Hi, our customers who build visitor attractions and exhibition stands keep asking for a full-size humanoid robot that plays a drum in front of a crowd, and they want to put it into their own shows. It stands on its own legs at a barrel drum, strikes it with a stick in each fist, marks time with its feet and looks round at people. The drum and sticks are theirs: the drum is 600 mm across with its upper hide 945 mm above the floor, and the sticks are 24 mm thick and 450 mm long. A beat a second, hand after hand, is enough. For other acts each hand should manage 2 kg. Their show software is written for 40 driven axes, so that's the number.

It should pass for an adult in size, 1.5 to 1.9 m tall, and go through an 800 mm door with its arms down. People come close, so it has to look finished. Mass is 69 kg with the battery. It works indoors, on 48 V, at 230 W on average, and has to last three hours. The crew want to charge it without taking anything apart, and swap the battery in a few minutes. The operator must be able to cut the drives from across the hall, and the riggers need to hang the robot from a hoist while they set it up.

We expect to sell 500 a year. Parts and assembly should come to about 40,000 euros each, which is tight for 40 axes, so watch how many different things we have to make. How it's made and who makes it is up to you.

**Design reasoning**

## What a drummer on one leg needs

1. **Load cases.** I size the legs for 75 kg, because 40 axes may well take the robot past its 69 kg. The worst regular case is marking time, with all the weight on one leg.
   - Knee, in the drumming stance with the shank leaning 12.5°: 75 × 9.81 × 0.4 × sin 12.5° = 64 N m.
   - Ankle, with the weight on the toe edge 176 mm ahead: 736 N × 0.176 = 130 N m.
   - Hip, which lies 122 mm from the middle: 736 × 0.122 = 90 N m sideways.
   - Shoulder, with the arm straight out and 2 kg in the fist 608 mm away: 12 N m. The arm itself, taken as 3.5 kg at 0.35 m, adds 12.

2. **Forty axes.** Six go to each leg, seven to each arm, six to each hand and two to the neck. The feet can then be placed freely, and a stick can be aimed with the elbow in a natural place. A waist axis would cost a finger on one hand, so there is none.

3. **Arm length.** From the right shoulder to the middle of the hide is √(611² + 392² + 218²) = 758 mm, with the drum's centre 625 mm ahead of the hips. An upper arm of 240 mm, a forearm of 278 mm and 330 mm of stick beyond the middle of the fist reach that with the elbow bent.

## Keeping weight out of the swinging leg

4. **Slanted hips.** The first two hip axes lie in the side plane at 45°, square to each other. A plain forward roll axis would take the 90 N m alone. Here each axis takes 90 × 0.707 = 64 N m, and an 86 mm drive with 155 N m peak does it. It is rated at 55, so the robot may step but not stand on one leg for long. The roll axis has a second bearing on a rear beam. The whole leg overhangs the yaw drive, which therefore has two crossed-roller bearings side by side.

5. **Knee driven from the hip.** A drive at the knee would be simplest, but its bought parts alone weigh 2.2 kg. At 350 mm from the hip they add 0.27 kg m² to each swing. I put the drive on the hip pitch axis and carry its motion down by a parallelogram: a 45 mm crank, a steel link and a lever on the shank. The knee's 145° leave the crank 17.5° short of dead centre at each end. Peak torque there pulls 270 / (0.045 × sin 17.5°) = 20 kN. The 26 × 10 mm link buckles at about 35 kN. Crank, link and pins are 42CrMo4.

6. **Two drives share the ankle.** One drive per axis would take all 130 N m of pitch from a single drive, and would put the roll drive down at the foot, where it swings most. Two 86 mm drives in the shank push two rods to the heel. Together they give 160 N m in pitch and 76 in roll. The longer rod, 252 mm, buckles at 3.9 kN.

## Few kinds of drive

7. **Three diameters for 22 joints.** Bought servo joints would save design work, but the cost aim favours one construction that we assemble ourselves from frameless motors and planetary gear sets. All have a hollow shaft for the cable and an encoder on the output.

| Drive | Joints | Ratio | Rated / peak, N m |
|---|---|---|---|
| 126 mm | hip pitch, knee | 34 | 95 / 270 |
| 86 mm, three stages | hip roll, hip yaw | 47.9 | 55 / 155 |
| 86 mm, two stages | ankle, shoulder | 24 | 29 / 80 |
| 60 mm | arm twist, elbow, forearm twist | 35.9 | 14 / 40 |

8. **Beat.** The largest move in a stroke is 71° of arm twist. In 0.6 s, with a quarter of the time for each ramp, it peaks at 71 / 0.6 × 1.333 = 158°/s. The drive is set to 170.

9. **Wrists and hands.** Rotary drives would make the wrist thick. Two bought linear actuators in the forearm tilt the hand about a small bronze cross. Each digit has its own miniature actuator, and a small servo swings the thumb.

## Power, stopping and cables

10. **Battery.** 48 V × 18 Ah = 864 Wh. A pack of 14.4 Ah would be about 1.3 kg lighter, but its 691 Wh last 3.0 h at 230 W only while it is new. The 18 Ah take 13 × 4 = 52 cells of 4.5 Ah, 21.7 mm thick and 70 mm long. Nine rows of six, less the two places where the screws pass, fill 130 × 195 mm of the case's 140 × 224, and 70 of its 96 mm depth. The rest is for walls, connector and protection. The battery slides into the back onto a self-aligning connector, and two long screws hold it and its lid. The charge socket, under a flap, leads only to the battery's charge port, so it works with the main switch on or off.

11. **Stop.** A radio receiver opens two switches in series in the drive supply, while the computers stay on. Braking energy that a full battery refuses goes into a 2.2 ohm resistor on the waist block. There are no brakes: 22 of them would add mass and cost. The robot therefore has to hang from its two M8 eyes, or be held, before the drives are cut. In a show the stop can't wait for that, so an overhead line to each eye must stay on whenever the robot stands, slack but short enough to catch it. The jerk on eyes and decks has to be worked out and tested before release, with a shock absorber in each line to keep it within the eye's 140 kg. Each stage needs a bar overhead that spreads the lines clear of the turning head.

12. **Cables.** Each limb has one chain of 48 V and CAN from driver to driver. It passes the joints through the hollow drives, except at the knee and the wrist, which it crosses in a loop. Each limb has its own fuse.

## Frame and skin

13. **Frame.** Leg and arm frames are milled from 7075-T6. A casting alloy would yield at less than half the stress, and thicker frames would cost mass that isn't there. The torso is two 8 mm spine plates of 6061-T6 from a waist block up to a lower deck, which the shoulder plates join to an upper one. A welded cage would need machining after welding to bring both shoulders into line.

14. **Skin.** Sixty PC-ABS covers close the robot. Printed covers need no tools, but sixty for each of 500 robots is 30,000 prints a year, with sanding. At that number moulds serve the price better. Indoor use allows plain grilles for the computers' fans.

## Making

- Drive housings, shields, caps and flanges: turned, then drilled and milled; anodised.
- Frames, brackets, cranks and rods: milled.
- Knee pins: turned, hardened, ground.
- Battery tray, head carrier: 5052 sheet, cut and bent.
- Covers: injection moulded in PC-ABS. Pack cover, battery lid, belly and loin covers are V0 grade, as they enclose battery and resistor.
- Visor and ear lenses: injection moulded in PC.
- Soles and fingertips: moulded rubber.
- Rotor shafts: turned from 7075-T6. Encoder tubes: stainless steel, ground.
- Driver, power and hand boards: FR4, to our own layout.
- Elbow bracket, forearm bracket, forearm frame and several covers are symmetrical, and serve both arms when turned over.
- Bought: motors, gear sets, bearings, actuators, neck servos, computers, sensors, battery.

## Assembly and service

1. Build each drive from the rear and test it on the bench.
2. Dowel the keel to the pelvis; add waist block, spine plates, hip roll drives with their cups, and rear beam. Tighten the beam once its bearings are in.
3. Add yaw drives, yokes, pitch drives and inner thigh frames. Build each shank with its foot, and zero the ankle cranks before their rods go on. Close the thigh over the shank and pin the knee.
4. Fit computers, power board, decks, shoulders and neck.
5. Build the arms outward, threading each lead once the drive at its far end is on.
6. Lay the torso wiring, fit covers and battery, zero the other joints and test on a hoist.

For service, most covers come off by screws from outside. The thigh shells' screws lie under the inner covers.

## Check against the brief

- **40 axes:** met, 12 + 14 + 12 + 2.
- **Height:** met, about 1,695 mm with straight legs, between the 1,500 and 1,900 asked for.
- **800 mm door:** met, 500 mm over the shoulder covers. The thighs reach 215 mm from the middle, so the arms can't hang quite straight. With them 10° out, the hands take up at most 2 × (198 + 708 × sin 10° + 20) = 682 mm.
- **69 kg:** missed. The estimate is 75.9 kg, to be weighed. That is 1% more than the legs are sized for, which their peak torques still carry. No cheap change saves 7 kg, so we ask the buyer before release whether 76 will do.
- **Drum and one beat a second:** met for reach and joint speed; the stroke's force is to be tested.
- **Marking time, looking round:** the legs have the peak torque, but balance on one foot is to be tested. The head turns 45° each way.
- **2 kg a hand:** to be tested. The shoulder needs 24 of 29 N m rated, the elbow about 11 of 14, the wrist about 2.3 of 3.2. The fingers' grip is unproven.
- **48 V:** met. The battery feeds legs and arms at 48 V, and converters supply the rest from it.
- **Three hours at 230 W:** to be tested. A new battery gives 864 / 230 = 3.8 h, and one worn to 80% still has 48 × 18 × 0.8 = 691 Wh, or 3.0 h. What a show draws on average has yet to be measured.
- **Charging and battery swap:** charging is met, by the socket under the flap. The swap takes two screws, with about nine turns of thread each. For the swap the robot has to hang or be held, and whether all that takes only a few minutes is to be timed.
- **Remote stop:** missed in a show. The drives can be cut, but an unsupported robot falls, and the lines that have to catch it aren't designed: their slack, the shock absorbers' force and travel, and the bar's width have to be worked out. The radio range across a hall is to be tested.
- **Hoist:** to be tested. Each eye is rated at 140 kg; the decks need a proof load.
- **Finished look:** met, though the hip drives, the ankle rods, the lidar in the neck and the overhead lines stay visible.
- **People close by:** open. Arms, sticks or a fall can hurt them, and the bare ankle rods can pinch. A risk assessment to ISO 12100 has to set, before release, how far the crowd is kept back.
- **Cost:** not costed. Shared drive sizes, arm pieces that fit both sides, moulded covers and the missing brakes serve it. About 130 different pieces still have to be made. Parts and assembly must be priced from quotes before any mould is ordered.

Other weak spots: the ankle's full roll range is free only from about 19° toe down to 37° toe up, as the rods then near the shank. The leads that twist in the arm need a life test. The model lacks the overhead lines, their shock absorbers and the bar that spreads them.

design.py (build123d, millimetres) builds the pieces and their assembly, and ends with product, the parts list, where each made piece names the folder of its shop programs. Part 1 of 5:

FILE: design.py
"""Full-size humanoid with 40 driven axes, standing at a barrel drum. x is forward, y to its left, z up.

Limbs are drawn for the left side, each link about its own joint; the right side is their mirror image.
Torso, neck and head are drawn in heights above the floor.
"""
import math
from bisect import bisect
from collections import namedtuple
from contextlib import contextmanager
from dataclasses import dataclass, replace
from functools import cache
from itertools import accumulate

from build123d import *


# ---------------------------------------------------------------- skeleton
HIP_Y, HIP_SLANT, HIP_OFFSET = 122, 45, 138  # roll and yaw axes lie at the slant and cross this far from the pitch axis
THIGH, SHANK = 350, 400
ANKLE_Z, ANKLE_DROP = 62, 18  # pitch axis above the floor; roll axis below it
SHOULDER_X, SHOULDER_Y, SHOULDER_Z = 14, 198, 1337
UPPER_ARM, FOREARM, PALM = 240, 278, 108
NECK_X, HEAD_PIVOT = -2, (5, 1562)

# Ranges, from standing straight with the arms hanging and the palms turned in. They are the controller's, which also keeps the limbs
# clear of the torso and of each other: an arm meets the torso at a roll of -10, a leg meets the other at -15
RANGE = {"hip roll": (-40, 40), "hip yaw": (-75, 75), "hip pitch": (-50, 110), "knee": (-5, 140),
         "ankle pitch": (-30, 50), "ankle roll": (-28, 28),
         "shoulder pitch": (-170, 170), "shoulder roll": (-30, 95), "arm twist": (-170, 170), "elbow": (0, 115),
         "forearm twist": (-170, 170), "wrist flex": (-45, 45), "wrist side": (-30, 30),
         "finger": (0, 85), "thumb": (0, 60), "thumb swing": (0, 90), "neck yaw": (-45, 45), "neck pitch": (-23, 23)}

THIGH_LEAN, SHANK_LEAN, HIP_SPLAY = 6.5, 12.5, 1
ARM_POSE = {"right": {"shoulder pitch": 60, "shoulder roll": 55, "arm twist": -39, "elbow": 92, "forearm twist": 52, "wrist flex": 2, "wrist side": 26},
            "left": {"shoulder pitch": -18, "shoulder roll": 46, "arm twist": 15, "elbow": 92, "forearm twist": 42, "wrist flex": -20, "wrist side": 28}}
GRIP = {"right": {"index": 47, "middle": 66, "ring": 76.5, "little": 79.5, "thumb swing": 40, "thumb": 17},
        "left": {"index": 38, "middle": 59, "ring": 76.5, "little": 80, "thumb swing": 40, "thumb": 24}}


# ---------------------------------------------------------------- sketches and features
WAY = {"x": Vector(1, 0, 0), "y": Vector(0, 1, 0), "z": Vector(0, 0, 1)}
X, Y, Z = WAY.values()
SKETCH_PLANE = {"x": Plane.YZ, "y": Plane.XZ, "z": Plane.XY}
BOTH = (1, -1)
FAR = 400
LEAD = 0.5  # lead-in chamfer of seats, spigots and pins


def polar(radius, angle, about=(0, 0)):
    return about[0] + radius * math.cos(math.radians(angle)), about[1] + radius * math.sin(math.radians(angle))


def facing(at, way, x_dir=None):
    """A place whose z axis points along way."""
    return Location(Plane(at, x_dir=x_dir, z_dir=way))


def closed(arcs):
    """The face inside arcs (start, middle, end) and corners, joined by straight lines."""
    edges = [Edge.make_three_point_arc(*arc) for arc in arcs if len(arc) == 3]
    edges += [Edge.make_line(a[-1], b[0]) for a, b in zip(arcs, arcs[1:] + arcs[:1]) if (a[-1] - b[0]).length > 1e-6]
    return Face(Wire(edges))


def outline(*corners):
    """A sketch through corners (u, v) or (u, v, radius)."""
    points, arcs = [Vector(*c[:2]) for c in corners], []
    for k, (corner, p) in enumerate(zip(corners, points)):
        if len(corner) == 2:
            arcs.append([p])
            continue
        a, b = (points[k - 1] - p).normalized(), (points[(k + 1) % len(points)] - p).normalized()
        half, r = math.radians(a.get_angle(b)) / 2, corner[2]
        arcs.append([p + a * (r / math.tan(half)), p + (a + b).normalized() * (r / math.sin(half) - r), p + b * (r / math.tan(half))])
    return closed(arcs)


def belt(*circles):
    """A sketch like a belt laid anticlockwise round circles (u, v, radius); a negative radius presses it in."""
    normals = [math.degrees(math.atan2(b[1] - a[1], b[0] - a[0]) - math.acos((a[2] - b[2]) / math.dist(a[:2], b[:2])))
               for a, b in zip(circles, circles[1:] + circles[:1])]
    arcs = []
    for k, (u, v, r) in enumerate(circles):
        turn = (normals[k] - normals[k - 1]) % 360 - 360 * (r < 0)
        arcs.append([Vector(polar(r, normals[k - 1] + turn * f, (u, v))) for f in ((0, 0.5, 1) if r else (0,))])
    return closed(arcs)


def oblong(u0, u1, v0, v1, r=0):
    return outline(*[(u, v, r) if r else (u, v) for u, v in ((u0, v0), (u1, v0), (u1, v1), (u0, v1))])


def disc(d, at=(0, 0)):
    return Face(Wire.make_circle(d / 2, Plane(origin=(*at, 0))))


def hexagon(across_flats):
    return outline(*[polar(across_flats / math.sqrt(3), 60 * k) for k in range(6)])


def laid(axis, level, sketch):
    """The sketch square to an axis: its (u, v) are (y, z), (x, z) or (x, y)."""
    return sketch.moved(Pos(WAY[axis] * level) * Location(SKETCH_PLANE[axis]))


def prism(axis, start, end, sketch):
    return Solid.extrude(laid(axis, start, sketch), WAY[axis] * (end - start))


def pad(axis, start, end, *sketches, mode=Mode.ADD):
    extrude([laid(axis, start, s) for s in sketches], end - start, dir=WAY[axis], mode=mode)


def pocket(axis, start, end, *sketches):
    pad(axis, start, end, *sketches, mode=Mode.SUBTRACT)


def half_section(profile):
    return laid("y", 0, outline(*[(d / 2, *rest) for d, *rest in profile]))


def turn(*profile, mode=Mode.ADD):
    """Revolves a profile of (diameter, z) about the z axis."""
    revolve(half_section(profile), Axis.Z, mode=mode)


def ring(bore, outside, z0, z1):
    turn((bore, z0), (outside, z0), (outside, z1), (bore, z1))


def drill(places, *steps):
    """A hole of steps (diameter, z) at each place."""
    profile = [(0, steps[0][1]), *steps, *([(0, steps[-1][1])] if steps[-1][0] else [])]
    tool = Solid.revolve(half_section(profile), 360, Axis.Z)
    with Locations(*places):
        add(tool, mode=Mode.SUBTRACT)


def seat(place, d, depth, lead=LEAD):
    """A bore with a lead-in, sunk from the face at place."""
    drill([place], (d + 2 * lead, 0), (d, -lead), (d, -depth))


def dowel_holes(places, d, depth):
    drill(places, (d, 0), (d, -depth), (0, -depth - DRILL_POINT * d))


def mirrored(piece):
    with BuildPart() as part:
        add(piece)
        mirror(about=Plane.XZ, mode=Mode.REPLACE)
    return part.part


# ---------------------------------------------------------------- screws and their holes
# Screws that go into metal have a patch of medium thread locker
PITCH = {2: 0.4, 2.5: 0.45, 3: 0.5, 4: 0.7, 5: 0.8, 6: 1, 8: 1.25}  # ISO 261
CLEARANCE = {2: 2.4, 2.2: 2.6, 2.5: 2.9, 2.9: 3.4, 3: 3.4, 4: 4.5, 5: 5.5, 6: 6.6, 8: 9}  # ISO 273
CAP_HEAD = {2: 3.8, 2.2: 4.2, 2.5: 4.5, 2.9: 5.5, 3: 5.5, 4: 7, 5: 8.5, 6: 10, 8: 13}  # ISO 4762
SUNK_HEAD = 2.24  # ISO 10642, in diameters
DRILL_POINT = math.tan(math.radians(20)) / 2


class Screws(namedtuple("Screws", "kind d length grip seats")):
    """A set of like screws. Each seat lies under a head, with z pointing out; the thread begins at grip below it."""

    def at(self, place):
        return self._replace(seats=[place * s for s in self.seats])

    def sided(self, side):
        """The same, or their mirror image."""
        flip = lambda v: Vector(v.X, side * v.Y, v.Z)
        return self._replace(seats=[facing(flip(s.position), flip(Plane(s).z_dir)) for s in self.seats])

    @property
    def depth(self):
        return self.length + math.ceil(3 * PITCH[self.d]) / 2

    def threads(self):
        ends = [[tuple((s * Pos(0, 0, -z)).position) for z in (self.grip, self.depth)] for s in self.seats]
        return [{"male": False, "d": self.d, "pitch": PITCH[self.d], "from": a, "to": b} for a, b in ends]


def screws(kind, d, length, grip, way, points):
    return Screws(kind, d, length, grip, [facing(p, way) for p in points])


def circle_of(count, diameter, z, first=None):
    first = 180 / count if first is None else first
    return [(*polar(diameter / 2, first + 360 * k / count), z) for k in range(count)]


def clear(s, sunk=0):
    """Clearance holes: countersunk to suit, or counterbored so deep."""
    d = CLEARANCE[s.d]
    if s.kind == "Countersunk":
        mouth = round(SUNK_HEAD * s.d + 0.04, 2)
        drill(s.seats, (mouth, 0), (d, (d - mouth) / 2), (d, -s.grip))
    else:
        head = [(CAP_HEAD[s.d] + 0.6, z) for z in (sunk, 0)] if sunk else []
        drill(s.seats, *head, (d, 0), (d, -s.grip))


def tap(s, through=0):
    """Tapped holes: blind, with the core hole running on, or through a wall so thick."""
    core, end = s.d - PITCH[s.d], s.depth + 2 * PITCH[s.d]
    if through:
        drill(s.seats, (s.d, -s.grip), (s.d, -s.grip - through))
    else:
        drill(s.seats, (s.d, -s.grip), (s.d, -s.depth), (core, -s.depth), (core, -end), (0, -end - DRILL_POINT * core))


# ---------------------------------------------------------------- sculpted bodies
DRAFT, EDGE_DRAFT = math.tan(math.radians(1.5)), math.tan(math.radians(0.8))


def faired(rows, count=240):
    """Rows at fine, even steps on curves that pass through the given ones without overshooting."""
    steps = [math.hypot(b[0] - a[0], max(abs(v - u) for u, v in zip(a[1:4], b[1:4]))) for a, b in zip(rows, rows[1:])]
    rates = [[(v - u) / h for u, v in zip(a, b)] for a, b, h in zip(rows, rows[1:], steps)]
    slopes = [rates[0], *([2 * p * q / (p + q) if p * q > 0 else 0 for p, q in zip(a, b)] for a, b in zip(rates, rates[1:])), rates[-1]]
    run, out = [0, *accumulate(steps)], []
    for i in range(count + 1):
        k = min(bisect(run, s := run[-1] * i / count), len(steps)) - 1
        t, h = (s - run[k]) / steps[k], steps[k]
        out.append([(1 + 2 * t) * (1 - t) ** 2 * a + t * (1 - t) ** 2 * h * p + t * t * (3 - 2 * t) * b + t * t * (t - 1) * h * q
                    for a, b, p, q in zip(rows[k], rows[k + 1], slopes[k], slopes[k + 1])])
    return out


def inset(rows, wall, shut):
    """The rows of the room inside a wall; it stops short of a shut end and runs past an open one."""
    fine = faired(rows)
    stations = [r[0] for r in fine]

    def size(t, column):
        k = min(max(bisect(stations, t), 1), len(fine) - 1)
        f = min(max((t - stations[k - 1]) / (stations[k] - stations[k - 1]), 0), 1)
        return fine[k - 1][column] + f * (fine[k][column] - fine[k - 1][column])

    ball, pick = [polar(wall, a) for a in range(0, 181, 10)], min if wall > 0 else max
    first, last = stations[0] + (wall if shut[0] else -1), stations[-1] - (wall if shut[1] else -1)
    along = [first + (t - stations[0]) * (last - first) / (stations[-1] - stations[0]) for t in stations[::6]]
    return [(t, *(s * pick(s * size(t + a, c) - b for a, b in ball) for c, s in ((1, -1), (2, 1), (3, 1))), size(t, 4)) for t in along]


def arch(u0, u1, high, fullness, spans):
    """Points at even steps on half a superellipse that leans in by the draft."""
    half, turns = (u1 - u0) / 2, [k * math.pi / 400 for k in range(401)]
    rise = [math.sin(t) ** (2 / fullness) if 0 < k < 400 else 0 for k, t in enumerate(turns)]
    fine = [(u0 + half + (half - DRAFT * high * r) * math.copysign(abs(math.cos(t)) ** (2 / fullness), math.cos(t)), high * r)
            for t, r in zip(turns, rise)]
    run, points = [0, *accumulate(map(math.dist, fine, fine[1:]))], []
    for k in range(spans + 1):
        i = min(bisect(run, s := run[-1] * k / spans), 400)
        points.append([a + (b - a) * (s - run[i - 1]) / (run[i] - run[i - 1]) for a, b in zip(fine[i - 1], fine[i])])
    return points, run[-1] / spans


@cache
def skin(axes, parting, rows, wall=0, shut=(False, False), sections=18):
    """Half a limb, lofted through rows (along, across from, across to, crest, fullness) on its parting plane.
    axes names the three directions, as "zxy". With wall: the room inside."""
    along, across, up = (WAY[a] for a in axes)
    out, past = up * math.copysign(1, rows[0][3] - parting), bool(wall)
    boxy = min(r[4] for r in rows) > 4.5 or max(r[4] for r in rows) > 6
    rows, wires = [(*r[:3], abs(r[3] - parting), r[4]) for r in rows], []
    for t, u0, u1, high, fullness in faired(inset(rows, wall, shut) if wall else rows, sections):
        flat, span = arch(u0, u1, high + past, fullness, 18 if boxy else 10)
        rise = out + along * EDGE_DRAFT * (1 - 2 * (t - rows[0][0]) / (rows[-1][0] - rows[0][0]))
        points = [along * t + across * u + up * parting + rise * (v - past) for u, v in flat]
        ways = [(rise * s - across * DRAFT) * span for s in BOTH]
        curve = Edge.make_spline(points, ways, parameters=list(range(len(points))), scale=False)
        wires.append(Wire([curve, Edge.make_line(points[-1], points[0])]))
    return Solid.make_loft(wires)


def loop(points, wall=0):
    """A smooth closed sketch through points, anticlockwise, drawn in by wall."""
    p = [Vector(q) for q in points]
    inner = [b + Z.cross(c - a).normalized() * wall for a, b, c in zip(p[-1:] + p[:-1], p, p[1:] + p[:1])]
    return Face(Wire([Edge.make_spline(inner, periodic=True, parameters=list(range(len(p) + 1)))]))


def lofted(axis, sections, ruled=False):
    return Solid.make_loft([laid(axis, level, sketch).outer_wire() for level, sketch in sections], ruled)


def between(rim, crown, share):
    return [(c[0] + share * (r[0] - c[0]), c[1] + share * (r[1] - c[1])) for r, c in zip(rim, crown)]


def pillow(rim, crown, rows, wall=0):
    """A body along y whose outline passes from rim to crown by rows (y, share of the rim). With wall: the room inside."""
    y0, y1 = rows[0][0], rows[-1][0]
    level = lambda y: y - bool(wall) - (wall - bool(wall)) * (y - y0) / (y1 - y0) if y0 != -y1 else y * (1 - wall / y1)
    return lofted("y", [(level(y), loop(between(rim, crown, f), wall)) for y, f in rows])


def hood(axis, rows, wall=0, ruled=False):
    """A body through rounded oblongs: rows (level, u0, u1, v0, v1, radius), the first its rim. With wall: the room inside."""
    base, top = rows[0][0], rows[-1][0]
    level = lambda t: t - math.copysign(1, top - base) * (bool(wall) + (wall - bool(wall)) * (t - base) / (top - base))
    return lofted(axis, [(level(t), oblong(u0 + wall, u1 - wall, v0 + wall, v1 - wall, r - wall)) for t, u0, u1, v0, v1, r in rows], ruled)


# ---------------------------------------------------------------- mouldings
WALL, THIN_WALL, SEAM = 2.5, 2, 0.5
RIB, RIB_DRAFT, LAP_PLAY = 1, 0.6, 0.2  # a rib's tip and its draft; between covers that lap
WELL_BORE, WELL_WALL, WELL_FLOOR, WELL_DRAFT = 6.4, 1.5, 2, math.tan(math.radians(1))
BOSS_PILOT = {2.2: 1.75, 2.9: 2.3}  # for thread-forming screws


def taper(place, d, start, length, draft=WELL_DRAFT):
    return Solid.make_cone(d / 2, d / 2 + draft * length, length, Plane(place * Pos(0, 0, start)))


def flared(axis, start, end, sketch, angle=1):
    """A prism that widens from start to end, for an edge that has draft."""
    return Solid.extrude_taper(laid(axis, start, sketch), WAY[axis] * (end - start), -angle)


def rib(tip, root, y, z):
    """A thin wall that leaves its mould along x, from its tip to its root; one of y and z is its level, the other its span."""
    span = lambda v: v if isinstance(v, tuple) else (v - RIB / 2, v + RIB / 2)
    return flared("x", tip, root, oblong(*sorted(span(y)), *sorted(span(z))), RIB_DRAFT)


@dataclass
class Moulding:
    """A cover: its outer body, the room in it, and the plane of its rim, whose normal is the way it leaves the core."""
    outer: Solid
    room: Solid
    parting: Plane
    trims: tuple = ()  # cut away from outside
    notches: tuple = ()  # open toward the rim
    wells: tuple = ()  # screws that go in from outside
    bosses: tuple = ()  # screws that go in from behind
    pads: tuple = ()  # stand into the room
    tabs: tuple = ()  # reach over the rim into the next cover
    well_bore: float = WELL_BORE

    def raised(self, *bumps):
        with BuildPart() as body:
            for solid in (self.outer, *bumps):
                add(solid, clean=False)
        return replace(self, outer=body.part.solid())

    def posts(self):
        def boss(d, deep):
            profile = [(0, -deep), (BOSS_PILOT[d] - 0.1, -deep), (BOSS_PILOT[d] + 0.15, 0), (2 * d, 0), (2 * d + 1.3, -60), (0, -60)]
            return Solid.revolve(half_section(profile), 360, Axis.Z)

        return [*self.pads,
                *(taper(p, self.well_bore + 2 * WELL_WALL, -WELL_FLOOR, 130) for s in self.wells for p in s.seats),
                *(boss(s.d, s.length - s.grip + 1).moved(p * Pos(0, 0, -s.grip)) for s in self.bosses for p in s.seats)]

    def well_holes(self):
        shape = lambda d: [(0, -3), (d, -3), (d, 0), (self.well_bore, 0), (self.well_bore + 260 * WELL_DRAFT, 130), (0, 130)]
        return [Solid.revolve(half_section(shape(CLEARANCE[s.d])), 360, Axis.Z).moved(p) for s in self.wells for p in s.seats]

    def hollow(self):
        with BuildPart() as core:
            add(self.room, clean=False)
            for post in self.posts():
                add(post, mode=Mode.SUBTRACT, clean=False)
        return core.part

    def part(self):
        hollow = self.hollow()
        with BuildPart() as cover:
            add(self.outer, clean=False)
            for cut in (hollow, *self.well_holes(), *self.trims, *self.notches):
                add(cut, mode=Mode.SUBTRACT, clean=False)
            for tab in self.tabs:
                add(tab, clean=False)
        return cover.part


def half_shell(axes, parting, rows, wall=WALL, shut=(False, False), sections=18, **features):
    up = WAY[axes[2]]
    return Moulding(skin(axes, parting, rows, 0, shut, sections), skin(axes, parting, rows, wall, shut, sections),
                    Plane(up * parting, z_dir=up * (rows[0][3] - parting)), **features)


def toward(side, rows):
    return tuple((t, u0, u1, side * crest, fullness) for t, u0, u1, crest, fullness in rows)


def hood_shell(axis, rows, wall=WALL, **features):
    up = WAY[axis]
    return Moulding(hood(axis, rows), hood(axis, rows, wall), Plane(up * rows[0][0], z_dir=up * (rows[1][0] - rows[0][0])), **features)


def cover_screws(way, points, length=8):
    """M3 button heads in wells whose floors rest on the frame at these points."""
    return screws("Button", 3, length, WELL_FLOOR, way, [Vector(p) + way * WELL_FLOOR for p in points])


# ---------------------------------------------------------------- torso covers
TORSO_SEAM, BELLY_SEAM, SEAM_BEND = 10, -22, 1104  # above the bend, the belly's seam runs forward to meet the chest's
# height, half width, front, back, fullness in front, fullness behind
TORSO = ((892, 30, 24, -60, 2.4, 2.4), (925, 56, 60, -84, 2.5, 2.6), (965, 86, 75, -106, 2.7, 3), (1000, 102, 85, -118, 2.9, 3.2),
         (1060, 113, 97, -122, 3, 3.8), (1100, 119, 101, -120, 3, 4.2), (1150, 124, 105, -113, 3.1, 4.5), (1200, 126, 108, -109, 3.2, 4.5),
         (1250, 129, 110, -112, 3.2, 4.5), (1300, 142, 111, -113, 3.3, 4.5), (1350, 147, 106, -109, 3.4, 4.5),
         (1390, 144, 93, -92, 3.4, 4.2), (1411, 135, 74, -68, 3.4, 3.8), (1422, 116, 48, -36, 3.2, 3.4))
# The line between the silver and the black covers, and the belly's lower edge round the hip roll drives
WAIST_LINE = ((-140, 996), (-120, 999, 4), (-88, 1056, 200), (-45, 1141, 45), (TORSO_SEAM, 1142), (52, 1141, 55), (96, 1060, 4), (130, 1052))
HIP_LINE = ((-140, 968), (-104, 968, 3), (-71, 1001), (-65, 995), (-27, 1033, 5), (39, 967, 5), (1, 929), (14, 916), (15, 880))
VENT = (-31, 37, 1149, 1245)  # x and z of the side grilles
VENT_Y = 122
SPINE_Y, SPINE_FRONT, SPINE_BACK, SPINE_HEEL = 32, 42, -66, -92
DECK_FRONTS, DECK_BACK, LOWER_DECK, UPPER_DECK = (97, 80), -40, (1282, 1292), (1381, 1393)
EYE_Y, INLET_Z, INLET_X, CAMERA_Z, SPEAKER_Z = 100, 1042, -110, 1305, 1366
INLET, MAIN_SWITCH = (facing((INLET_X, y, INLET_Z), -X, Y) for y in (-11, 17))  # side by side in a well
FLAP, FLAP_AXIS, FLAP_OPEN = (60, 33, 2.5), (-125.5, 1072), 80  # length, half width, thickness; x and z of its pins; degrees
FLAP_KNUCKLE, FLAP_LUG, FLAP_PIN = (10, 15, 1.99), (15.4, 20.4, 1.99), (2, 10)  # from, to, reamed bore: the pins are tight, so that it stays as it is set
FLAP_HOLES = [facing((FLAP_AXIS[0], s * (FLAP_LUG[1] + 0.2), FLAP_AXIS[1]), Y * s) for s in BOTH]
EYE_SLEEVE = (8.2, 15, 25)  # between the deck and a lifting eye's collar
COLLAR = ((UPPER_DECK[1], -74, 94, -82, 82, 50), (1403, -73, 92, -81, 81, 50), (1412, -70, 86, -79, 79, 50), (1423, -63, 69, -70, 70, 50),
          (1436, -55, 51, -53, 53, 50))
PACK = ((-78, -103, 103, 1104, 1411, 28), (-108, -102, 102, 1106, 1407, 30), (-139, -100, 100, 1108, 1391, 32), (-166, -97, 97, 1110, 1356, 34))
LID = ((-166.5, -97, 97, 1110, 1355, 34), (-175, -93, 93, 1116, 1330, 34), (-183, -82, 82, 1138, 1294, 32), (-188, -62, 62, 1168, 1252, 28))
BATTERY = (-164, -68, 70, 1116, 1340)  # back, front, half width, bottom, top
HANDLE_Y, PACK_POST = (38, 50), 80
PACK_HOLE, PACK_HOLES = 3, [facing((-122, s * 101.5, 1226), Y * s) for s in BOTH]
DRIVER_WAY = 6.5  # through the decks, the tray and the back shell to the chest's screws

CHEST_SCREWS = [screws("Tapping", 2.9, 16, 8, -X, [(x - 8, s * 49, z + 5) for s in BOTH]) for x, (z, _) in zip(DECK_FRONTS, (LOWER_DECK, UPPER_DECK))]
CHEST_SPINE_SCREWS = cover_screws(X, [(SPINE_FRONT, s * SPINE_Y, 1074) for s in BOTH])
CHEST_RIBS, CHEST_RIB_DEEP = (1130, 1210), 7  # these, and one through each pair of bosses
# Fingers of chest and back reach in turn across their seam, and keep it level: y and z of each
SEAM_FINGERS = {True: (((116, 130), 1144), ((121, 136), 1252), (87, (1414, 1425))), False: (((116, 130), 1147), ((124, 139), 1264), (113, (1414, 1425)))}
BACK_DECK_SCREWS = cover_screws(-X, [(DECK_BACK, s * 62, UPPER_DECK[0] + 5) for s in BOTH])
BACK_SPINE_SCREWS = cover_screws(-X, [(SPINE_HEEL, s * SPINE_Y, 1080) for s in BOTH])
BELLY_SCREWS = cover_screws(X, [(SPINE_FRONT, s * SPINE_Y, z) for s in BOTH for z in (1000, 1040)])
LOIN_SCREWS = cover_screws(-X, [(SPINE_HEEL, s * SPINE_Y, 992) for s in BOTH])
LOIN_HOLE, LOIN_HOLES = 6, [facing((-35, s * 114, 1064), Y * s) for s in BOTH]
COLLAR_SCREWS = cover_screws(Z, [(-18, s * 64, UPPER_DECK[1]) for s in BOTH])
PACK_SCREWS = cover_screws(-X, [(BATTERY[1] - PACK_POST, s * 82, z) for s in BOTH for z in (1160, 1300)])
BATTERY_SCREWS = screws("Cap", 5, 110, SPINE_BACK - LID[0][0] + WELL_FLOOR, -X, [(LID[0][0] - WELL_FLOOR, s * SPINE_Y, 1210) for s in BOTH])
GRILLE_AT, GRILLE_T, GRILLE_HOLES = facing(((VENT[0] + VENT[1]) / 2, VENT_Y, (VENT[2] + VENT[3]) / 2), Y, X), 3, (23, 38)
GRILLE_SCREWS = screws("Countersunk", 3, 8, GRILLE_T, Z, [(x * GRILLE_HOLES[0], y * GRILLE_HOLES[1], GRILLE_T) for x in BOTH for y in BOTH])


def torso_rows(front, z0, z1):
    return tuple((z, -w, w, *((f, nf) if front else (b, nb))) for z, w, f, b, nf, nb in TORSO if z0 <= z <= z1)


def beside(line, z, lift=0):
    """All that lies between a line in side view and the height z."""
    return prism("y", -FAR, FAR, outline(*[(u, v + lift, *r) for u, v, *r in line], (line[-1][0], z), (line[0][0], z)))


def torso_openings():
    """For the shoulders, the grilles, the collar and the lifting eyes."""
    _, x0, x1, y0, y1, r = COLLAR[0]
    shoulder = oblong(SHOULDER_X - 68, SHOULDER_X + 68, SHOULDER_Z - 66, SHOULDER_Z + 66, 58)
    vent = oblong(VENT[0] - SEAM, VENT[1] + SEAM, VENT[2] - SEAM, VENT[3] + SEAM, 16)
    return (*(prism("y", s * 90, s * FAR, hole) for s in BOTH for hole in (shoulder, vent)),
            prism("z", UPPER_DECK[1] - SEAM, 1500, oblong(x0 - SEAM, x1 + SEAM, y0 - SEAM, y1 + SEAM, r)),
            *(prism("z", 1405, 1500, disc(EYE_SLEEVE[1] + 1, (TORSO_SEAM, s * EYE_Y))) for s in BOTH))


def torso_half(front):
    return "zyx", TORSO_SEAM + (SEAM if front else -SEAM) / 2, torso_rows(front, 1000 if front else 965, 1500)


def torso_room(front, wall):
    return skin(*torso_half(front), wall, (False, True), 26)


def seam_fingers(front):
    """The ribs that they stand on, and what of them lies along the other shell's wall."""
    way = 1 if front else -1
    other = lambda y: (-y[0], -y[1]) if isinstance(y, tuple) else -y
    ribs = Compound([rib(TORSO_SEAM - 7 * way, TORSO_SEAM + 80 * way, y, z) for left, z in SEAM_FINGERS[front] for y in (left, other(left))])
    return ribs, Compound((ribs & torso_room(not front, WALL + LAP_PLAY)).solids())


def chest_ribs():
    seats = [p for bolts in CHEST_SCREWS for p in bolts.seats]
    first, *grid = [*(rib(72, 115, p.position.Y, (1066, seats[-1].position.Z)) for p in CHEST_SCREWS[0].seats),
                    *(rib(68, 115, (-80, 80), z) for z in (*CHEST_RIBS, *(bolts.seats[0].position.Z for bolts in CHEST_SCREWS)))]
    return first + grid - [taper(p, 4, -18, 18) for p in seats] - torso_room(True, WALL + CHEST_RIB_DEEP)


def chest_shell():
    camera = prism("x", 80, FAR, oblong(-42, 42, CAMERA_Z - 9, CAMERA_Z + 9, 8))
    sound = [prism("x", 80, FAR, oblong(-16, 16, SPEAKER_Z + z - 1.2, SPEAKER_Z + z + 1.2, 1)) for z in (-6, 0, 6)]
    ribs, fingers = seam_fingers(True)
    below = beside(WAIST_LINE, 800) - [taper(p, 11, -3, 70) for p in CHEST_SPINE_SCREWS.seats]  # it spares the wells
    return half_shell(*torso_half(True), shut=(False, True), sections=26, trims=(camera, *sound), notches=(below, *torso_openings()),
                      bosses=CHEST_SCREWS, wells=(CHEST_SPINE_SCREWS,), pads=(chest_ribs(), ribs), tabs=(fingers,))


def back_shell():
    well = lambda wall: flared("x", INLET_X + wall, -140, oblong(-29 - wall, 29 + wall, INLET_Z - 18 - wall, INLET_Z + 18 + wall, 8 + wall), 3)
    bay = prism("x", -FAR, -60, oblong(-93, 93, 1112, SHELF[1] + 2, 22))
    holes = [*(taper(p, 16.2, -4, 5) for p in (INLET, MAIN_SWITCH)), *(taper(p, DRIVER_WAY, 150, 30) for p in CHEST_SCREWS[1].seats)]
    (x, z), (y0, y1, _) = FLAP_AXIS, FLAP_LUG
    ribs, fingers = seam_fingers(False)
    shell = half_shell(*torso_half(False), shut=(False, True), sections=26, trims=(bay, well(0), *holes), pads=(well(WALL), ribs), tabs=(fingers,),
                       notches=(beside(WAIST_LINE, 800), *torso_openings()), wells=(BACK_DECK_SCREWS, BACK_SPINE_SCREWS))
    return shell.raised(*[flared("x", x - 3.5, x + 5, oblong(s * y0, s * y1, z - 3, z + 3)) for s in BOTH])


def belly_cover():
    recess = lambda wall: flared("x", 88 - wall, 110, oblong(-22 - wall, 22 + wall, 1028 - wall, 1048 + wall, 6 + wall), 3)
    bend, top = Vector(BELLY_SEAM + SEAM, SEAM_BEND - SEAM), Vector(TORSO_SEAM + SEAM, WAIST_LINE[4][1] - 3)
    corner = beside([tuple(p)[:2] for p in (bend * 2 - top, top * 2 - bend)], 1300)
    return half_shell("zyx", BELLY_SEAM + SEAM / 2, torso_rows(True, 0, 1150), sections=14, pads=(recess(WALL),),
                      trims=(beside(((-60, 1141.6), (52, 1140.2, 55), *WAIST_LINE[6:]), 1300, -SEAM), recess(0)),
                      notches=(beside(HIP_LINE, 800), corner), wells=(BELLY_SCREWS,))


def loin_point(side):
    """It reaches forward along the flank, under the back shell's edge."""
    flank = lambda z: min(faired(TORSO, 2000), key=lambda row: abs(row[0] - z))[1]
    section = lambda z0, z1, a, b: outline(*[(side * (flank(z) - deep), z) for z, deep in ((z0, a), (z1, a), (z1, b), (z0, b))])
    top = WAIST_LINE[4][1] - 2
    return lofted("x", [(BELLY_SEAM - SEAM, section(SEAM_BEND, top, 0.1, WALL - 0.3)), (TORSO_SEAM - SEAM, section(top - 1.6, top - 0.4, 0.7, WALL - 0.6))], ruled=True)


def loin_cover():
    edge = (*HIP_LINE[:2], (-71, 1001, 10), (-32, 1030, 10), (0, 1031))
    return half_shell("zyx", BELLY_SEAM - SEAM / 2, torso_rows(False, 965, 1150), sections=10,
                      trims=(beside(WAIST_LINE, 1300, -1),), notches=(beside(edge, 800),), wells=(LOIN_SCREWS,), tabs=[loin_point(s) for s in BOTH])


def drilled_cover(cover, places, d, depth):
    """With holes that lie across its way out of the mould."""
    shell = cover.part()
    with BuildPart() as piece:
        add(shell)
        drill(places, (d, 0), (d, -depth))
    return piece.part


def make_loin_cover():
    return drilled_cover(loin_cover(), LOIN_HOLES, LOIN_HOLE, 12)


def make_charge_flap(drilled=True):
    """About its inner face; the pins' axis runs along y, as high as the leaf is thick."""
    (long, half, t), (y0, y1, bore) = FLAP, FLAP_KNUCKLE
    edge = [(-t, y1), (2 * t, y1), (2 * t, half, 4), (long, half, 10)]
    knuckle = prism("y", -half, half, belt((0, t, t - 0.2), (0.1 - t, 0, 0), (t - 0.1, 0, 0)))
    with BuildPart() as flap:
        add(flared("z", 0, t, outline(*[(x, -y, *r) for x, y, *r in edge], *edge[::-1]), -2))
        add([knuckle & flared("z", 2 * t, 0, oblong(-t, t, s * y0, s * (y1 - 0.3))) for s in BOTH])
        if drilled:
            pocket("y", -half, half, disc(bore, (0, t)))
    return flap.part


def collar():
    return hood_shell("z", COLLAR, trims=(prism("z", 1425, 1500, disc(84, (NECK_X, 0))),), wells=(COLLAR_SCREWS,))


def pack_cover():
    back = torso_room(False, -SEAM)
    bay = prism("x", -FAR, -160, oblong(-BATTERY[2] - 1, BATTERY[2] + 1, BATTERY[3] - 1, BATTERY[4] + 1, 8))
    slots = [prism("x", -FAR, -120, oblong(s * (HANDLE_Y[0] - 1), s * (HANDLE_Y[1] + 1), 1362, 1394, 2)) for s in BOTH]
    return hood_shell("x", PACK, trims=(bay, *slots), notches=(back,), wells=(PACK_SCREWS,))


def battery_lid():
    return hood_shell("x", LID, wells=(BATTERY_SCREWS,), well_bore=9.4)


def make_side_grille():
    x, y, slots = (VENT[1] - VENT[0]) / 2, (VENT[3] - VENT[2]) / 2, []
    for column in range(-3, 4):
        bars = (-27, -9, 9, 27) if abs(column) == 3 else (-41, -27, -9, 9, 27, 41) if column % 2 else (-41, -18, 0, 18, 41)
        slots += [oblong(8 * column - 2, 8 * column + 2, a + 1, b - 1, 1.5) for a, b in zip(bars, bars[1:])]
    with BuildPart() as plate:
        loft([oblong(-x, x, -y, y, 16), laid("z", GRILLE_T, oblong(0.1 - x, x - 0.1, 0.1 - y, y - 0.1, 15.9))])
        pocket("z", 0, GRILLE_T, *slots)
        clear(GRILLE_SCREWS)
    return plate.part


# ---------------------------------------------------------------- head and neck covers
HEAD_PROFILE = ((110, 1570), (106, 1620), (83, 1660), (46, 1679), (5, 1683), (-38, 1673), (-72, 1645), (-89, 1600), (-84, 1548),
                (-60, 1494), (-8, 1454), (58, 1438), (99, 1460), (108, 1515))
EAR = ((78, 1570), (74, 1603), (58, 1629), (32, 1644), (2, 1648), (-26, 1644), (-48, 1629), (-58, 1598), (-56, 1561),
       (-37, 1534), (-2, 1516), (32, 1507), (56, 1516), (72, 1540))
EAR_CENTRE, EAR_Y, VISOR_Y = (12, 1578), 68, 53
HEAD_ROWS = ((0, 1), (16, 0.96), (31, 0.86), (44, 0.7), (55, 0.48), (63, 0.24), (EAR_Y, 0))
LENS_ROWS = ((EAR_Y, 0.98), (70.6, 0.93), (73.4, 0.79), (76.2, 0.57), (78.4, 0.3), (79.5, 0))
CHIN, NAPE, VISOR_PULL = (106, 1478), (-82, 1626), 70  # where the visor ends, and how steeply it goes on
# Each side of the visor has a sunk flange, which lies in a groove between a head shell's wall and a fence on it
VISOR_FLANGE = (60, 0.26, 3.7)  # half length, share of the rim at its tip, depth under the surface
VISOR_FENCE, VISOR_TIP = 55, 57.6  # y of the fence's edge, and of the flange's
JAW_LINE = ((-120, 1578), (-80, 1576, 4), (-70, 1528, 50), (-30, 1494, 90), (40, 1484, 200), (130, 1475))
CARRIER_Y, EAR_LIGHT, EAR_LEAD = 29, (60, 78, 2), 34
HEAD_SCREWS, RIGHT_HEAD_SCREWS = (cover_screws(Y * s, [(x, s * CARRIER_Y, 1586) for x in (-8, 36)], 5) for s in BOTH)  # under the lenses
NECK_COWL = ((COLLAR[-1][0] + SEAM, -46, 42, 43, 2), (1452, -48, 41, 39, 2.3), (1472, -53, 41, 39, 2.9), (1492, -59, 42, 43, 3.3),
             (1530, -71, 44, 45, 3.3), (1566, -76, 44, 45, 3))
NECK_WINDOW = ((28, 1466), (27, 1483), (14, 1487), (-16, 1487), (-30, 1483), (-29, 1464), (-18, 1448), (4, 1441), (24, 1447))
PILLAR_Y = 8
COWL_SCREWS = cover_screws(Y, [(-46, PILLAR_Y, z) for z in (1506, 1522)])


def visor_plane():
    return Plane((CHIN[0], 0, CHIN[1]), x_dir=Y, z_dir=(NAPE[1] - CHIN[1], 0, CHIN[0] - NAPE[0]))


def visor_band(gap):
    """The band over face and crown."""
    wide, high = VISOR_Y + gap, 160
    section = outline((-wide, -gap), (wide, -gap), (wide - EDGE_DRAFT * high, high), (EDGE_DRAFT * high - wide, high))
    return prism("y", -FAR, FAR, section).moved(Location(visor_plane()))


def flange_way(y0, y1, half):
    """Over the ears, along the way that the visor goes on."""
    return flared("z", 0, 130, oblong(-half, half, *sorted((y0, y1)))).moved(Pos(EAR_CENTRE[0], 0, EAR_CENTRE[1]) * Rot(0, 90 - VISOR_PULL, 0))


def flange_tip(*rows):
    """All that lies within the flanges' tips, by rows (y, how far)."""
    return lofted("y", [(y, loop(between(HEAD_PROFILE, EAR, VISOR_FLANGE[1]), e)) for y, e in rows], ruled=True)


def head_shell():
    fence = flange_tip((VISOR_FENCE, LAP_PLAY), (EAR_Y, 0)) - flange_tip((VISOR_FENCE - 1, LAP_PLAY + RIB), (EAR_Y + 1, 2 * LAP_PLAY + RIB))
    throat = prism("y", -1, 48, oblong(-120, 10, 1400, 1577))
    band = visor_band(0.1) - prism("y", 20, FAR, belt(*[(s.position.X, s.position.Z, 8) for s in HEAD_SCREWS.seats]))  # it spares the wells
    lead_hole = prism("y", 60, FAR, disc(8, (EAR_CENTRE[0], EAR_CENTRE[1] + EAR_LEAD)))
    nape_hole = taper(facing((-77, 20, 1588), Y), 4, 0, 40)
    return Moulding(pillow(HEAD_PROFILE, EAR, HEAD_ROWS), pillow(HEAD_PROFILE, EAR, HEAD_ROWS, THIN_WALL), Plane((0, 0, 0), z_dir=Y),
                    trims=(beside(JAW_LINE, 1400), lead_hole, nape_hole), notches=(band, throat), wells=(HEAD_SCREWS,),
                    pads=(fence & flared("y", 50, 70, oblong(-100, 120, 1560, 1700)),))


def visor():
    rows = (*((-y, f) for y, f in HEAD_ROWS[:0:-1]), *HEAD_ROWS)
    rest = prism("y", -100, 100, oblong(-150, 150, 1400, 1750)) - visor_band(0)
    (half, _, deep), body = VISOR_FLANGE, lambda wall: pillow(HEAD_PROFILE, EAR, rows, wall)
    flanges = [flange_way(s * (VISOR_Y - 3), s * EAR_Y, half) - body(deep) - flange_tip((-100, 0), (100, 0)) for s in BOTH]
    beyond = [prism("y", s * VISOR_TIP, s * 100, oblong(-150, 150, 1400, 1750)) for s in BOTH]
    return Moulding(body(0), body(THIN_WALL), visor_plane(), trims=(rest - body(THIN_WALL + LAP_PLAY), *beyond), pads=flanges)


def ear_lens():
    crown = [(EAR_CENTRE[0] + 0.1 * (x - EAR_CENTRE[0]), EAR_CENTRE[1] + 0.1 * (z - EAR_CENTRE[1])) for x, z in EAR]
    return Moulding(pillow(EAR, crown, LENS_ROWS), pillow(EAR, crown, LENS_ROWS, 1.8), Plane(Y * EAR_Y, z_dir=Y))


def neck_cowl():
    window = lambda wall: lofted("y", [(-2, loop(NECK_WINDOW, -wall)), (50, loop(NECK_WINDOW, -wall - 1.2))], ruled=True)
    top = beside(((-100, 1562), (-45, 1562, 20), (30, 1522, 20), (70, 1522)), 1700)
    dome = prism("z", 1480, 1495, disc(42, (NECK_X, 0)))
    ahead = prism("x", 20, FAR, outline((-1, 1450), (24, 1451, 5), (24, 1480, 5), (-1, 1481)))  # the lidar looks out between two struts
    return half_shell("zxy", 0, NECK_COWL, THIN_WALL, sections=12, trims=(window(0), top), notches=(dome, ahead), pads=(window(1.6),),
                      wells=(COWL_SCREWS,))


# ---------------------------------------------------------------- leg covers
# The thigh is drawn as it stands, about the hip pitch axis
KNEE = polar(THIGH, THIGH_LEAN - 90)
KNEE_R, THIGH_FACE = 49, 34
THIGH_OUTER = ((-400, -11, 91, 47, 4), (-330, -11, 97, 49, 3.8), (-290, -11, 104, 51, 3.5), (-240, -14, 108, 55, 3.2), (-195, -25, 108, 61, 3.2),
               (-150, -42, 108, 69, 3.4), (-110, -60, 105, 78, 3.8), (-70, -74, 101, 86, 4.5), (-35, -82, 95, 88, 5), (0, -82, 86, 88, 5.4),
               (32, -73, 75, 87, 5.4), (56, -57, 59, 84, 5), (70, -37, 41, 74, 4), (77, -18, 22, 50, 3))
THIGH_INNER = tuple((z, x0, x1, -43, 4.8) for z, x0, x1, _, _ in THIGH_OUTER[:8])
THIGH_LINE = ((0, 90), (-32, 56, 80), (-66, 14, 55), (-14, -100, 300), (12, -190, 400), (19, -307, 22), (110, -355))
KNEE_GROOVE = (-318, 1.2, 0.5)  # across the inner cover: level, width, depth
INSET_TILT, INSET_AT = 18, (3, 0, -16)
INSET = ((76, -29.3, 29.3, -66.3, 66.3, 25.3), (88.4, -29, 29, -66, 66, 25), (91, -26, 26, -63, 63, 23), (93, -19, 19, -56, 56, 17))
HAMSTRING_SCREWS = cover_screws(Y, [(x, THIGH_FACE, z) for x, z in ((-32, -84), (9, -296), (8, -364), (59, -360))])
THIGH_SHELL_SCREWS = screws("Tapping", 2.9, 13, 4, -Y, [(x, THIGH_FACE - 4, z) for x, z in ((74, -150), (35, -212), (50, -287))])
INNER_SHELL_SCREWS = cover_screws(-Y, [(x, -THIGH_FACE, z) for x, z in ((20, -120), (30, -262), (62, -340))], 6)

SHIN_SEAM = -38
SHIN = ((-342, -27, 27, 40, 3), (-305, -38, 38, 45, 3.2), (-250, -53.5, 53.5, 50, 3.9), (-190, -55, 55, 54, 4.2), (-140, -56, 56, 56, 4.4),
        (-90, -55, 55, 55, 3.8), (-42, -52, 52, 57, 3.2), (-5, -48, 48, 62, 3), (20, -46, 46, 56, 3))
SHIN_LINE = ((-60, 40), (40, 40), (40, 0), (8, -49), (-20, -57, 20), (-36, -82, 20), (-36, -166, 50), (6, -198, 40), (21, -232, 60),
             (24, -350), (-60, -350))
SHIN_SCREWS = screws("Tapping", 2.9, 13, 4, -X, [(18, 0, -70), (18, 0, -312)])
CALF = ((-198, -54, 54, -56, 4.5), (-165, -55, 55, -57, 4.5), (-140, -55, 55, -56, 4.5), (-122, -55, 55, -53, 4.5))
CALF_SCREWS = cover_screws(-X, [(-40, s * 10, -190) for s in BOTH])
CALF_HOLE, CALF_HOLES = 4, {s: [facing((-43, s * 55.5, z), Y * s) for z in (-134, -180)] for s in BOTH}
ANKLE_COVER_Y, ANKLE_COVER_HIGH = 24, 5
ANKLE_COVER_SCREWS = [cover_screws(Y * s, [(13.5, s * ANKLE_COVER_Y, -326)]) for s in BOTH]
SOLE_TOP, FOOT_TOP = 8 - ANKLE_Z, 18 - ANKLE_Z
FOOT = ((-91, -18, 18, -26, 3), (-86, -33, 33, -14, 4), (-70, -44, 44, -8, 5), (-20, -46, 46, -2, 5), (45, -46, 46, 3, 3.6), (75, -47, 47, -3, 3),
        (110, -47, 47, -14, 2.8), (145, -41, 41, -22, 2.6), (168, -27, 27, -30, 2.4), (177, -11, 11, -42, 2.2))
FOOT_COVER_SCREWS = screws("Tapping", 2.9, 13, 6, -Z, [(x, y, FOOT_TOP - 6) for x, y in ((96, 22), (96, -22), (132, 0))])


def knee_end():
    """All that lies beyond the thigh's round end."""
    return prism("y", -FAR, FAR, outline((-60, KNEE[1]), KNEE, (130, KNEE[1] + 6), (130, -450), (-60, -450)) - disc(2 * KNEE_R, KNEE))


def knee_gaps():
    """The ways of the knee cap in front and of the shank behind."""
    gap = lambda half, top: outline((-half, -450), (half, -450), (half, top, 10), (0, top + 0.6), (-half, top, 10))
    return prism("x", 60, FAR, gap(31, -314)), prism("x", -FAR, 1, gap(32, -212))


def thigh_shell():
    behind = flared("y", -1, 100, outline(*THIGH_LINE, (110, -450), (-120, -450), (-120, 90)), 0.6)
    return half_shell("zxy", 0, THIGH_OUTER, shut=(False, True), sections=30, trims=(behind,), notches=knee_gaps()[:1],
                      bosses=(THIGH_SHELL_SCREWS,))


def hamstring_cover():
    ahead = prism("y", -1, FAR, outline(*THIGH_LINE, (140, -355), (140, 90))).moved(Pos(-0.2, 0, -0.1))
    return half_shell("zxy", 0, THIGH_OUTER, shut=(False, True), sections=30, trims=(ahead, knee_end()),
                      notches=(knee_gaps()[0].moved(Pos(8, 0, 0)), knee_gaps()[1]), wells=(HAMSTRING_SCREWS,))


def inner_thigh_cover():
    top = flared("y", 0, -60, oblong(-120, 140, -86, 0))
    z, wide, deep = KNEE_GROOVE
    groove = flared("y", -25, -60, oblong(-40, 120, z - wide / 2, z + wide / 2)) - skin("zxy", -SEAM, THIGH_INNER, deep, sections=14)
    return half_shell("zxy", -SEAM, THIGH_INNER, sections=14, trims=(top, knee_end(), groove), notches=knee_gaps(), wells=(INNER_SHELL_SCREWS,))


def thigh_inset():
    place = Pos(INSET_AT) * Rot(0, -INSET_TILT, 0)
    under = skin("zxy", 0, THIGH_OUTER, 0, (False, True), 30).moved(Pos(0, 0.1, 0))
    return Moulding(*(hood("y", INSET, wall, ruled=True).moved(place) for wall in (0, THIN_WALL)), Plane(Y * INSET[0][0], z_dir=Y), notches=(under,))


def shin_cover():
    behind = prism("y", -FAR, FAR, outline(*SHIN_LINE[::-1]) + disc(2 * KNEE_R + 4))
    behind -= taper(SHIN_SCREWS.seats[-1], 12, -12, 12)  # it spares the boss
    return half_shell("zyx", SHIN_SEAM, SHIN, notches=(behind,), bosses=(SHIN_SCREWS,))


def calf_cover():
    crank_side = prism("y", -FAR, -33, oblong(-100, 0, -300, 0))
    return half_shell("zyx", SHIN_SEAM + 1, CALF, THIN_WALL, sections=8, trims=(crank_side,), wells=(CALF_SCREWS,))


def ankle_cover():
    """It closes the shank's side below the lower drive."""
    x, _, z = ANKLE_DRIVES["lower"].position
    edge = lambda e: belt((16, -335, 5 - e), (16, -287, 5 - e), (x, z, -48 - e), (-29, -291, 5 - e), (-16, -335, 5 - e))
    body = lambda wall: lofted("y", [(ANKLE_COVER_Y - bool(wall), edge(wall)), (ANKLE_COVER_Y + ANKLE_COVER_HIGH - wall, edge(wall + 1))], ruled=True)
    return Moulding(body(0), body(THIN_WALL), Plane(Y * ANKLE_COVER_Y, z_dir=Y), wells=ANKLE_COVER_SCREWS[:1])


def foot_cover():
    ankle, slot = flared("z", -40, 20, oblong(-83, 46, -39.3, 39.3, 9)), flared("z", -12, 20, oblong(66, 78, -10, 10, 2))
    return half_shell("xyz", SOLE_TOP, FOOT, shut=(True, True), sections=26, trims=(ankle, slot), bosses=(FOOT_COVER_SCREWS,))


# ---------------------------------------------------------------- arm covers
ARM_SEAM, FOREARM_SEAM, CUFF_TOP = -123.5, -113.3, -46
ARM_CHEEK, ELBOW_CHEEK, FOREARM_CHEEK, BLADE = 36.5, 31, 40, (4, 13)  # faces that the covers are screwed to
SHOULDER_COVER = ((ARM_SEAM + 0.3, -43, 43, 43, 2.1), (-92, -44, 44, 46, 2.4), (-60, -48, 48, 53, 3.2), (-30, -51, 51, 58, 4.5), (0, -51, 52, 58, 5),
                  (28, -43, 47, 56, 5), (44, -27, 36, 53, 5), (51, -10, 20, 49, 4))
UPPER_ARM_COVER = ((-264, -43, 33, 48, 8), (-232, -43.5, 36, 48.5, 7.5), (-205, -43.5, 39, 47.5, 4.6), (-170, -43, 41, 44, 2.6),
                   (ARM_SEAM - 0.3, -43, 43, 43, 2.1))
CUFF = ((CUFF_TOP - SEAM, -41, 41, -44, 44, 33), (-80, -39, 39, -41, 41, 34), (FOREARM_SEAM + 0.3, -38, 38, -39.5, 39.5, 34))
FOREARM_COVER = ((-258, -28, 28, 25, 3.4), (-245, -31, 31, 29, 3.4), (-200, -33, 33, 32, 3), (-150, -36, 36, 36, 2.6), (FOREARM_SEAM - 0.3, -38, 38, 39, 2.3))
POD = ((-257, -14, 14, 32, 3), (-245, -17, 17, 34, 3), (-200, -17, 17, 38, 3), (-163, -17, 17, 41, 3), (-153, -15, 15, 39, 3), (-148, -10, 10, 34, 2.6))
POD_X, ELBOW_R, ELBOW_Y, CAP_ANGLE = 27.5, 36, 44, 52
HAND_BACK = ((-99, -42, 42, 18, 4.5), (-70, -43, 43, 20, 4.5), (-44, -42, 42, 20, 4.5), (-26, -30, 40, 18, 4))
HAND_PALM = tuple((z, x0, x1, -18, 5.5) for z, x0, x1, _, _ in HAND_BACK)
PALM_PLATE = (9, 13)
SHOULDER_COVER_SCREWS = cover_screws(X, [(ARM_CHEEK, 0, z) for z in (-99, -111)])
# Two ribs of each shoulder cover take the bracket's cheek between them, and two pins of one are pressed into the other
ARM_CHEEK_HALF, SHOULDER_PINS, SHOULDER_PIN = 18, ((42, -36), (-38.5, -66)), (2.5, 5)
INNER_ARM_SCREWS = cover_screws(-Y, [(0, -ELBOW_CHEEK, z) for z in (-140, -156)], 6)

OUTER_ARM_SCREWS = screws("Tapping", 2.9, 9.5, 3, -Y, [(0, ELBOW_CHEEK - 3, z) for z in (-169, -189)])
ELBOW_COVER_SCREWS = cover_screws(Y, [(s * 10, FOREARM_CHEEK, -39.5) for s in BOTH], 6)
CUFF_SCREWS = screws("Cap", 2.5, 8, THIN_WALL, -Z, [(0, s * 33, CUFF[-1][0]) for s in BOTH])
FOREARM_COVER_SCREWS = screws("Tapping", 2.9, 38, 2 * BLADE[1] + WELL_FLOOR, -Y, [(0, -BLADE[1] - WELL_FLOOR, z) for z in (-160, -204)])
POD_SCREWS = cover_screws(X, [(POD_X, -7.5, z) for z in (-178, -218)])
REAR_POD_SCREWS = cover_screws(-X, [(-POD_X, -7.5, z) for z in (-178, -218)])
HAND_BACK_SCREWS = screws("Tapping", 2.2, 6.5, 2, -Y, [(s * 19, PALM_PLATE[1] - 2, -76) for s in BOTH])
HAND_PALM_SCREWS = cover_screws(-Y, [(s * 10, -10, -33) for s in BOTH])


def shoulder_cap():
    """An arc of shell bonded round the roll drive; it leaves the mould along z."""
    barrel = lambda profile: Solid.revolve(half_section(profile), 360, Axis.Z).moved(Rot(0, 90, 0))
    above = lambda z: prism("z", z, FAR, oblong(-60, 60, -60, 60))
    outer = barrel([(0, -34), (86, -34), (91.4, -31), (91.4, 26.5), (86, 29.5), (0, 29.5)])
    room = barrel([(0, -36), (86.2, -36), (86.2, 36), (0, 36)])
    ends = [prism("x", a, b, oblong(-60, 60, 0, 60)) for a, b in ((-40, -33), (28.5, 40))]
    return Moulding(outer & above(5), room & above(4), Plane(Z * 5), trims=ends)


def shoulder_cover(pinned):
    window = lambda y0, y1, z: prism("y", y0, y1, outline((-43, 80), (-43, z + 1, 7), (0, z), (43, z + 1, 7), (43, 80)))
    (d, long), draft, y = SHOULDER_PIN, math.tan(math.radians(RIB_DRAFT)), ARM_CHEEK_HALF + LAP_PLAY + RIB / 2
    edge = prism("y", -FAR, FAR, outline((31, -130), (70, -130), (70, 60), (51, 60), (51, -36), (46, -56), (31, -94)))
    pads, pins = [rib(30, 60, s * y, (-118, 40)) & edge for s in BOTH], []
    for y, z in SHOULDER_PINS:
        place, out = facing((SEAM / 2, y, z), X), math.copysign(1, y)
        web = rib(SEAM, 60, (y + out * (1 if pinned else 2), y + out * 14), z)
        if pinned:
            pads += [web, taper(place, d + PRESS, -long, 65, draft)]
            pins.append(taper(place, d + PRESS, -long, long + 0.1, draft))
        else:
            pads += [web, taper(place, 2 * d - 0.4, -2, 62, draft) - taper(place * Rot(180, 0, 0), d - 2 * draft, SEAM - long - 1, long + 4, draft)]
    return half_shell("zyx", SEAM / 2, SHOULDER_COVER, THIN_WALL, (False, True), notches=(window(-FAR, FAR, -16), window(-FAR, 0, -54)),
                      wells=(SHOULDER_COVER_SCREWS,), pads=pads, tabs=pins)


def upper_arm_cover(side, **fixing):
    """It squares up toward the elbow, and laps over it in a point that bears a raised facet."""
    crook = outline((60, -160), (18, -178, 12), (-4, -223, 60), (-27, -270), (60, -270))
    facet = lofted("y", [(side * y, belt((-28, -216, r), (-28, -251, r), (-14, -216, r))) for y, r in ((41, 9), (49.6, 3))], ruled=True)
    return half_shell("zxy", side * SEAM / 2, toward(side, UPPER_ARM_COVER), THIN_WALL, sections=14, **fixing,
                      trims=[flared("y", -side, side * 60, crook)]).raised(facet)


def outer_arm_cover():
    return upper_arm_cover(1, bosses=(OUTER_ARM_SCREWS,))


def inner_arm_cover():
    return upper_arm_cover(-1, wells=(INNER_ARM_SCREWS,))


def elbow_cover():
    def drum(wall):
        shape = lambda r, z: outline((-r, z), (r, z), (r, r, r - 0.5), (-r, r, r - 0.5))
        rows = ((SEAM / 2 - bool(wall), ELBOW_R), (ELBOW_Y - 2 - wall / 2, ELBOW_R - 1), (ELBOW_Y - wall, ELBOW_R - 3))
        return lofted("y", [(y, shape(r - wall, CUFF_TOP - bool(wall) + EDGE_DRAFT * y)) for y, r in rows], ruled=True)

    sweep = flared("y", 40, -1, outline((0, 0), polar(70, -58), (70, -60), (90, 90), polar(80, 123)))
    crook = prism("y", 39, FAR, outline((0, 0), (60, 0), (60, -50), (20, -50), (17, -28)) - disc(2 * ELBOW_R - 1))
    slot = flared("y", ELBOW_Y - 3, ELBOW_Y + 1, oblong(-23, -17, -2, 16, 2))
    return Moulding(drum(0), drum(THIN_WALL), Plane(Y * SEAM / 2, z_dir=Y), trims=(crook, slot), notches=(sweep,), wells=(ELBOW_COVER_SCREWS,))


def forearm_cuff():
    holes = [disc(44), *(disc(CLEARANCE[CUFF_SCREWS.d], tuple(s.position)[:2]) for s in CUFF_SCREWS.seats)]
    return hood_shell("z", CUFF, THIN_WALL, trims=[prism("z", -FAR, 0, hole) for hole in holes])


def forearm_cover(side, **fixing):
    windows = [prism("x", s * 20, s * FAR, oblong(-17.6, 17.6, -280, -147.4, 8)) for s in BOTH]
    return half_shell("zxy", side * SEAM / 2, toward(side, FOREARM_COVER), THIN_WALL, sections=12, notches=windows, **fixing)


def outer_forearm_cover():
    return forearm_cover(1, bosses=(FOREARM_COVER_SCREWS,))


def inner_forearm_cover():
    return forearm_cover(-1, wells=(FOREARM_COVER_SCREWS,))


def forearm_pod():
    return half_shell("zyx", POD_X, POD, THIN_WALL, (False, True), 16, wells=(POD_SCREWS,))


def hand_back():
    return half_shell("zxy", 2 + SEAM, HAND_BACK, 1.6, sections=10, bosses=(HAND_BACK_SCREWS,))


def palm_cover():
    knuckles = flared("y", 3, -30, oblong(-60, 60, -120, -92))
    return half_shell("zxy", 2, HAND_PALM, 1.6, sections=6, trims=(knuckles,), wells=(HAND_PALM_SCREWS,))


def make_chest_shell():
    return chest_shell().part()


def make_back_shell():
    return drilled_cover(back_shell(), FLAP_HOLES, FLAP_LUG[2], 6)


def make_shoulder_cap():
    return shoulder_cap().part()


def make_shoulder_cover_a():
    return shoulder_cover(pinned=True).part()


def make_shoulder_cover_b():
    return mirrored(shoulder_cover(pinned=False).part())


@cache
def make_left_outer_arm_cover():
    return outer_arm_cover().part()


def make_right_outer_arm_cover():
    return mirrored(make_left_outer_arm_cover())


@cache
def make_left_inner_arm_cover():
    return inner_arm_cover().part()


def make_right_inner_arm_cover():
    return mirrored(make_left_inner_arm_cover())


def make_forearm_cuff():
    return forearm_cuff().part()


def make_outer_forearm_cover():
    return outer_forearm_cover().part()


def make_inner_forearm_cover():
    return inner_forearm_cover().part()


@cache
def make_left_thigh_shell():
    return thigh_shell().part()


def make_right_thigh_shell():
    return mirrored(make_left_thigh_shell())


def make_shin_cover():
    return shin_cover().part()


def make_belly_cover():
    return belly_cover().part()


def make_collar():
    return collar().part()


@cache
def make_left_hamstring_cover():
    return hamstring_cover().part()


def make_right_hamstring_cover():
    return mirrored(make_left_hamstring_cover())


@cache
def make_left_inner_thigh_cover():
    return inner_thigh_cover().part()


def make_right_inner_thigh_cover():
    return mirrored(make_left_inner_thigh_cover())


@cache
def make_left_thigh_inset():
    return thigh_inset().part()


def make_right_thigh_inset():
    return mirrored(make_left_thigh_inset())


@cache
def make_left_calf_cover():
    return drilled_cover(calf_cover(), CALF_HOLES[1], CALF_HOLE, 6)


def make_right_calf_cover():
    return mirrored(make_left_calf_cover())


@cache
def make_ankle_cover_a():
    return ankle_cover().part()


def make_ankle_cover_b():
    return mirrored(make_ankle_cover_a())


@cache
def make_left_hand_back():
    return hand_back().part()


def make_right_hand_back():
    return mirrored(make_left_hand_back())


def make_foot_cover():
    return foot_cover().part()


@cache
def make_left_head_shell():
    return head_shell().part()


def make_right_head_shell():
    return mirrored(make_left_head_shell())


@cache
def make_left_neck_cowl():
    return neck_cowl().part()


def make_right_neck_cowl():
    return mirrored(make_left_neck_cowl())


@cache
def make_left_palm_cover():
    return palm_cover().part()


def make_right_palm_cover():
    return mirrored(make_left_palm_cover())


@cache
def make_elbow_cover_a():
    return elbow_cover().part()


def make_elbow_cover_b():
    return mirrored(make_elbow_cover_a())


@cache
def make_forearm_pod_a():
    return forearm_pod().part()


def make_forearm_pod_b():
    return mirrored(make_forearm_pod_a())


def make_pack_cover():
    return drilled_cover(pack_cover(), PACK_HOLES, PACK_HOLE, 6)


def make_battery_lid():
    return battery_lid().part()


def make_visor():
    return visor().part()


@cache
def make_left_ear_lens():
    return ear_lens().part()


def make_right_ear_lens():
    return mirrored(make_left_ear_lens())


# ---------------------------------------------------------------- rotary drives
# Each is drawn about its axis z: the housing's mounting face is z = 0, the output stands above it, the plugs look along +x.
# Everything inside the housings
WEB, SPIGOT_HIGH, SEAL_WIDE, PILOT_LEAD = 2, 2.5, 3, 0.3
END_TURNS, END_ROOM = 4, 5  # the windings beyond the stack, and the room left for them
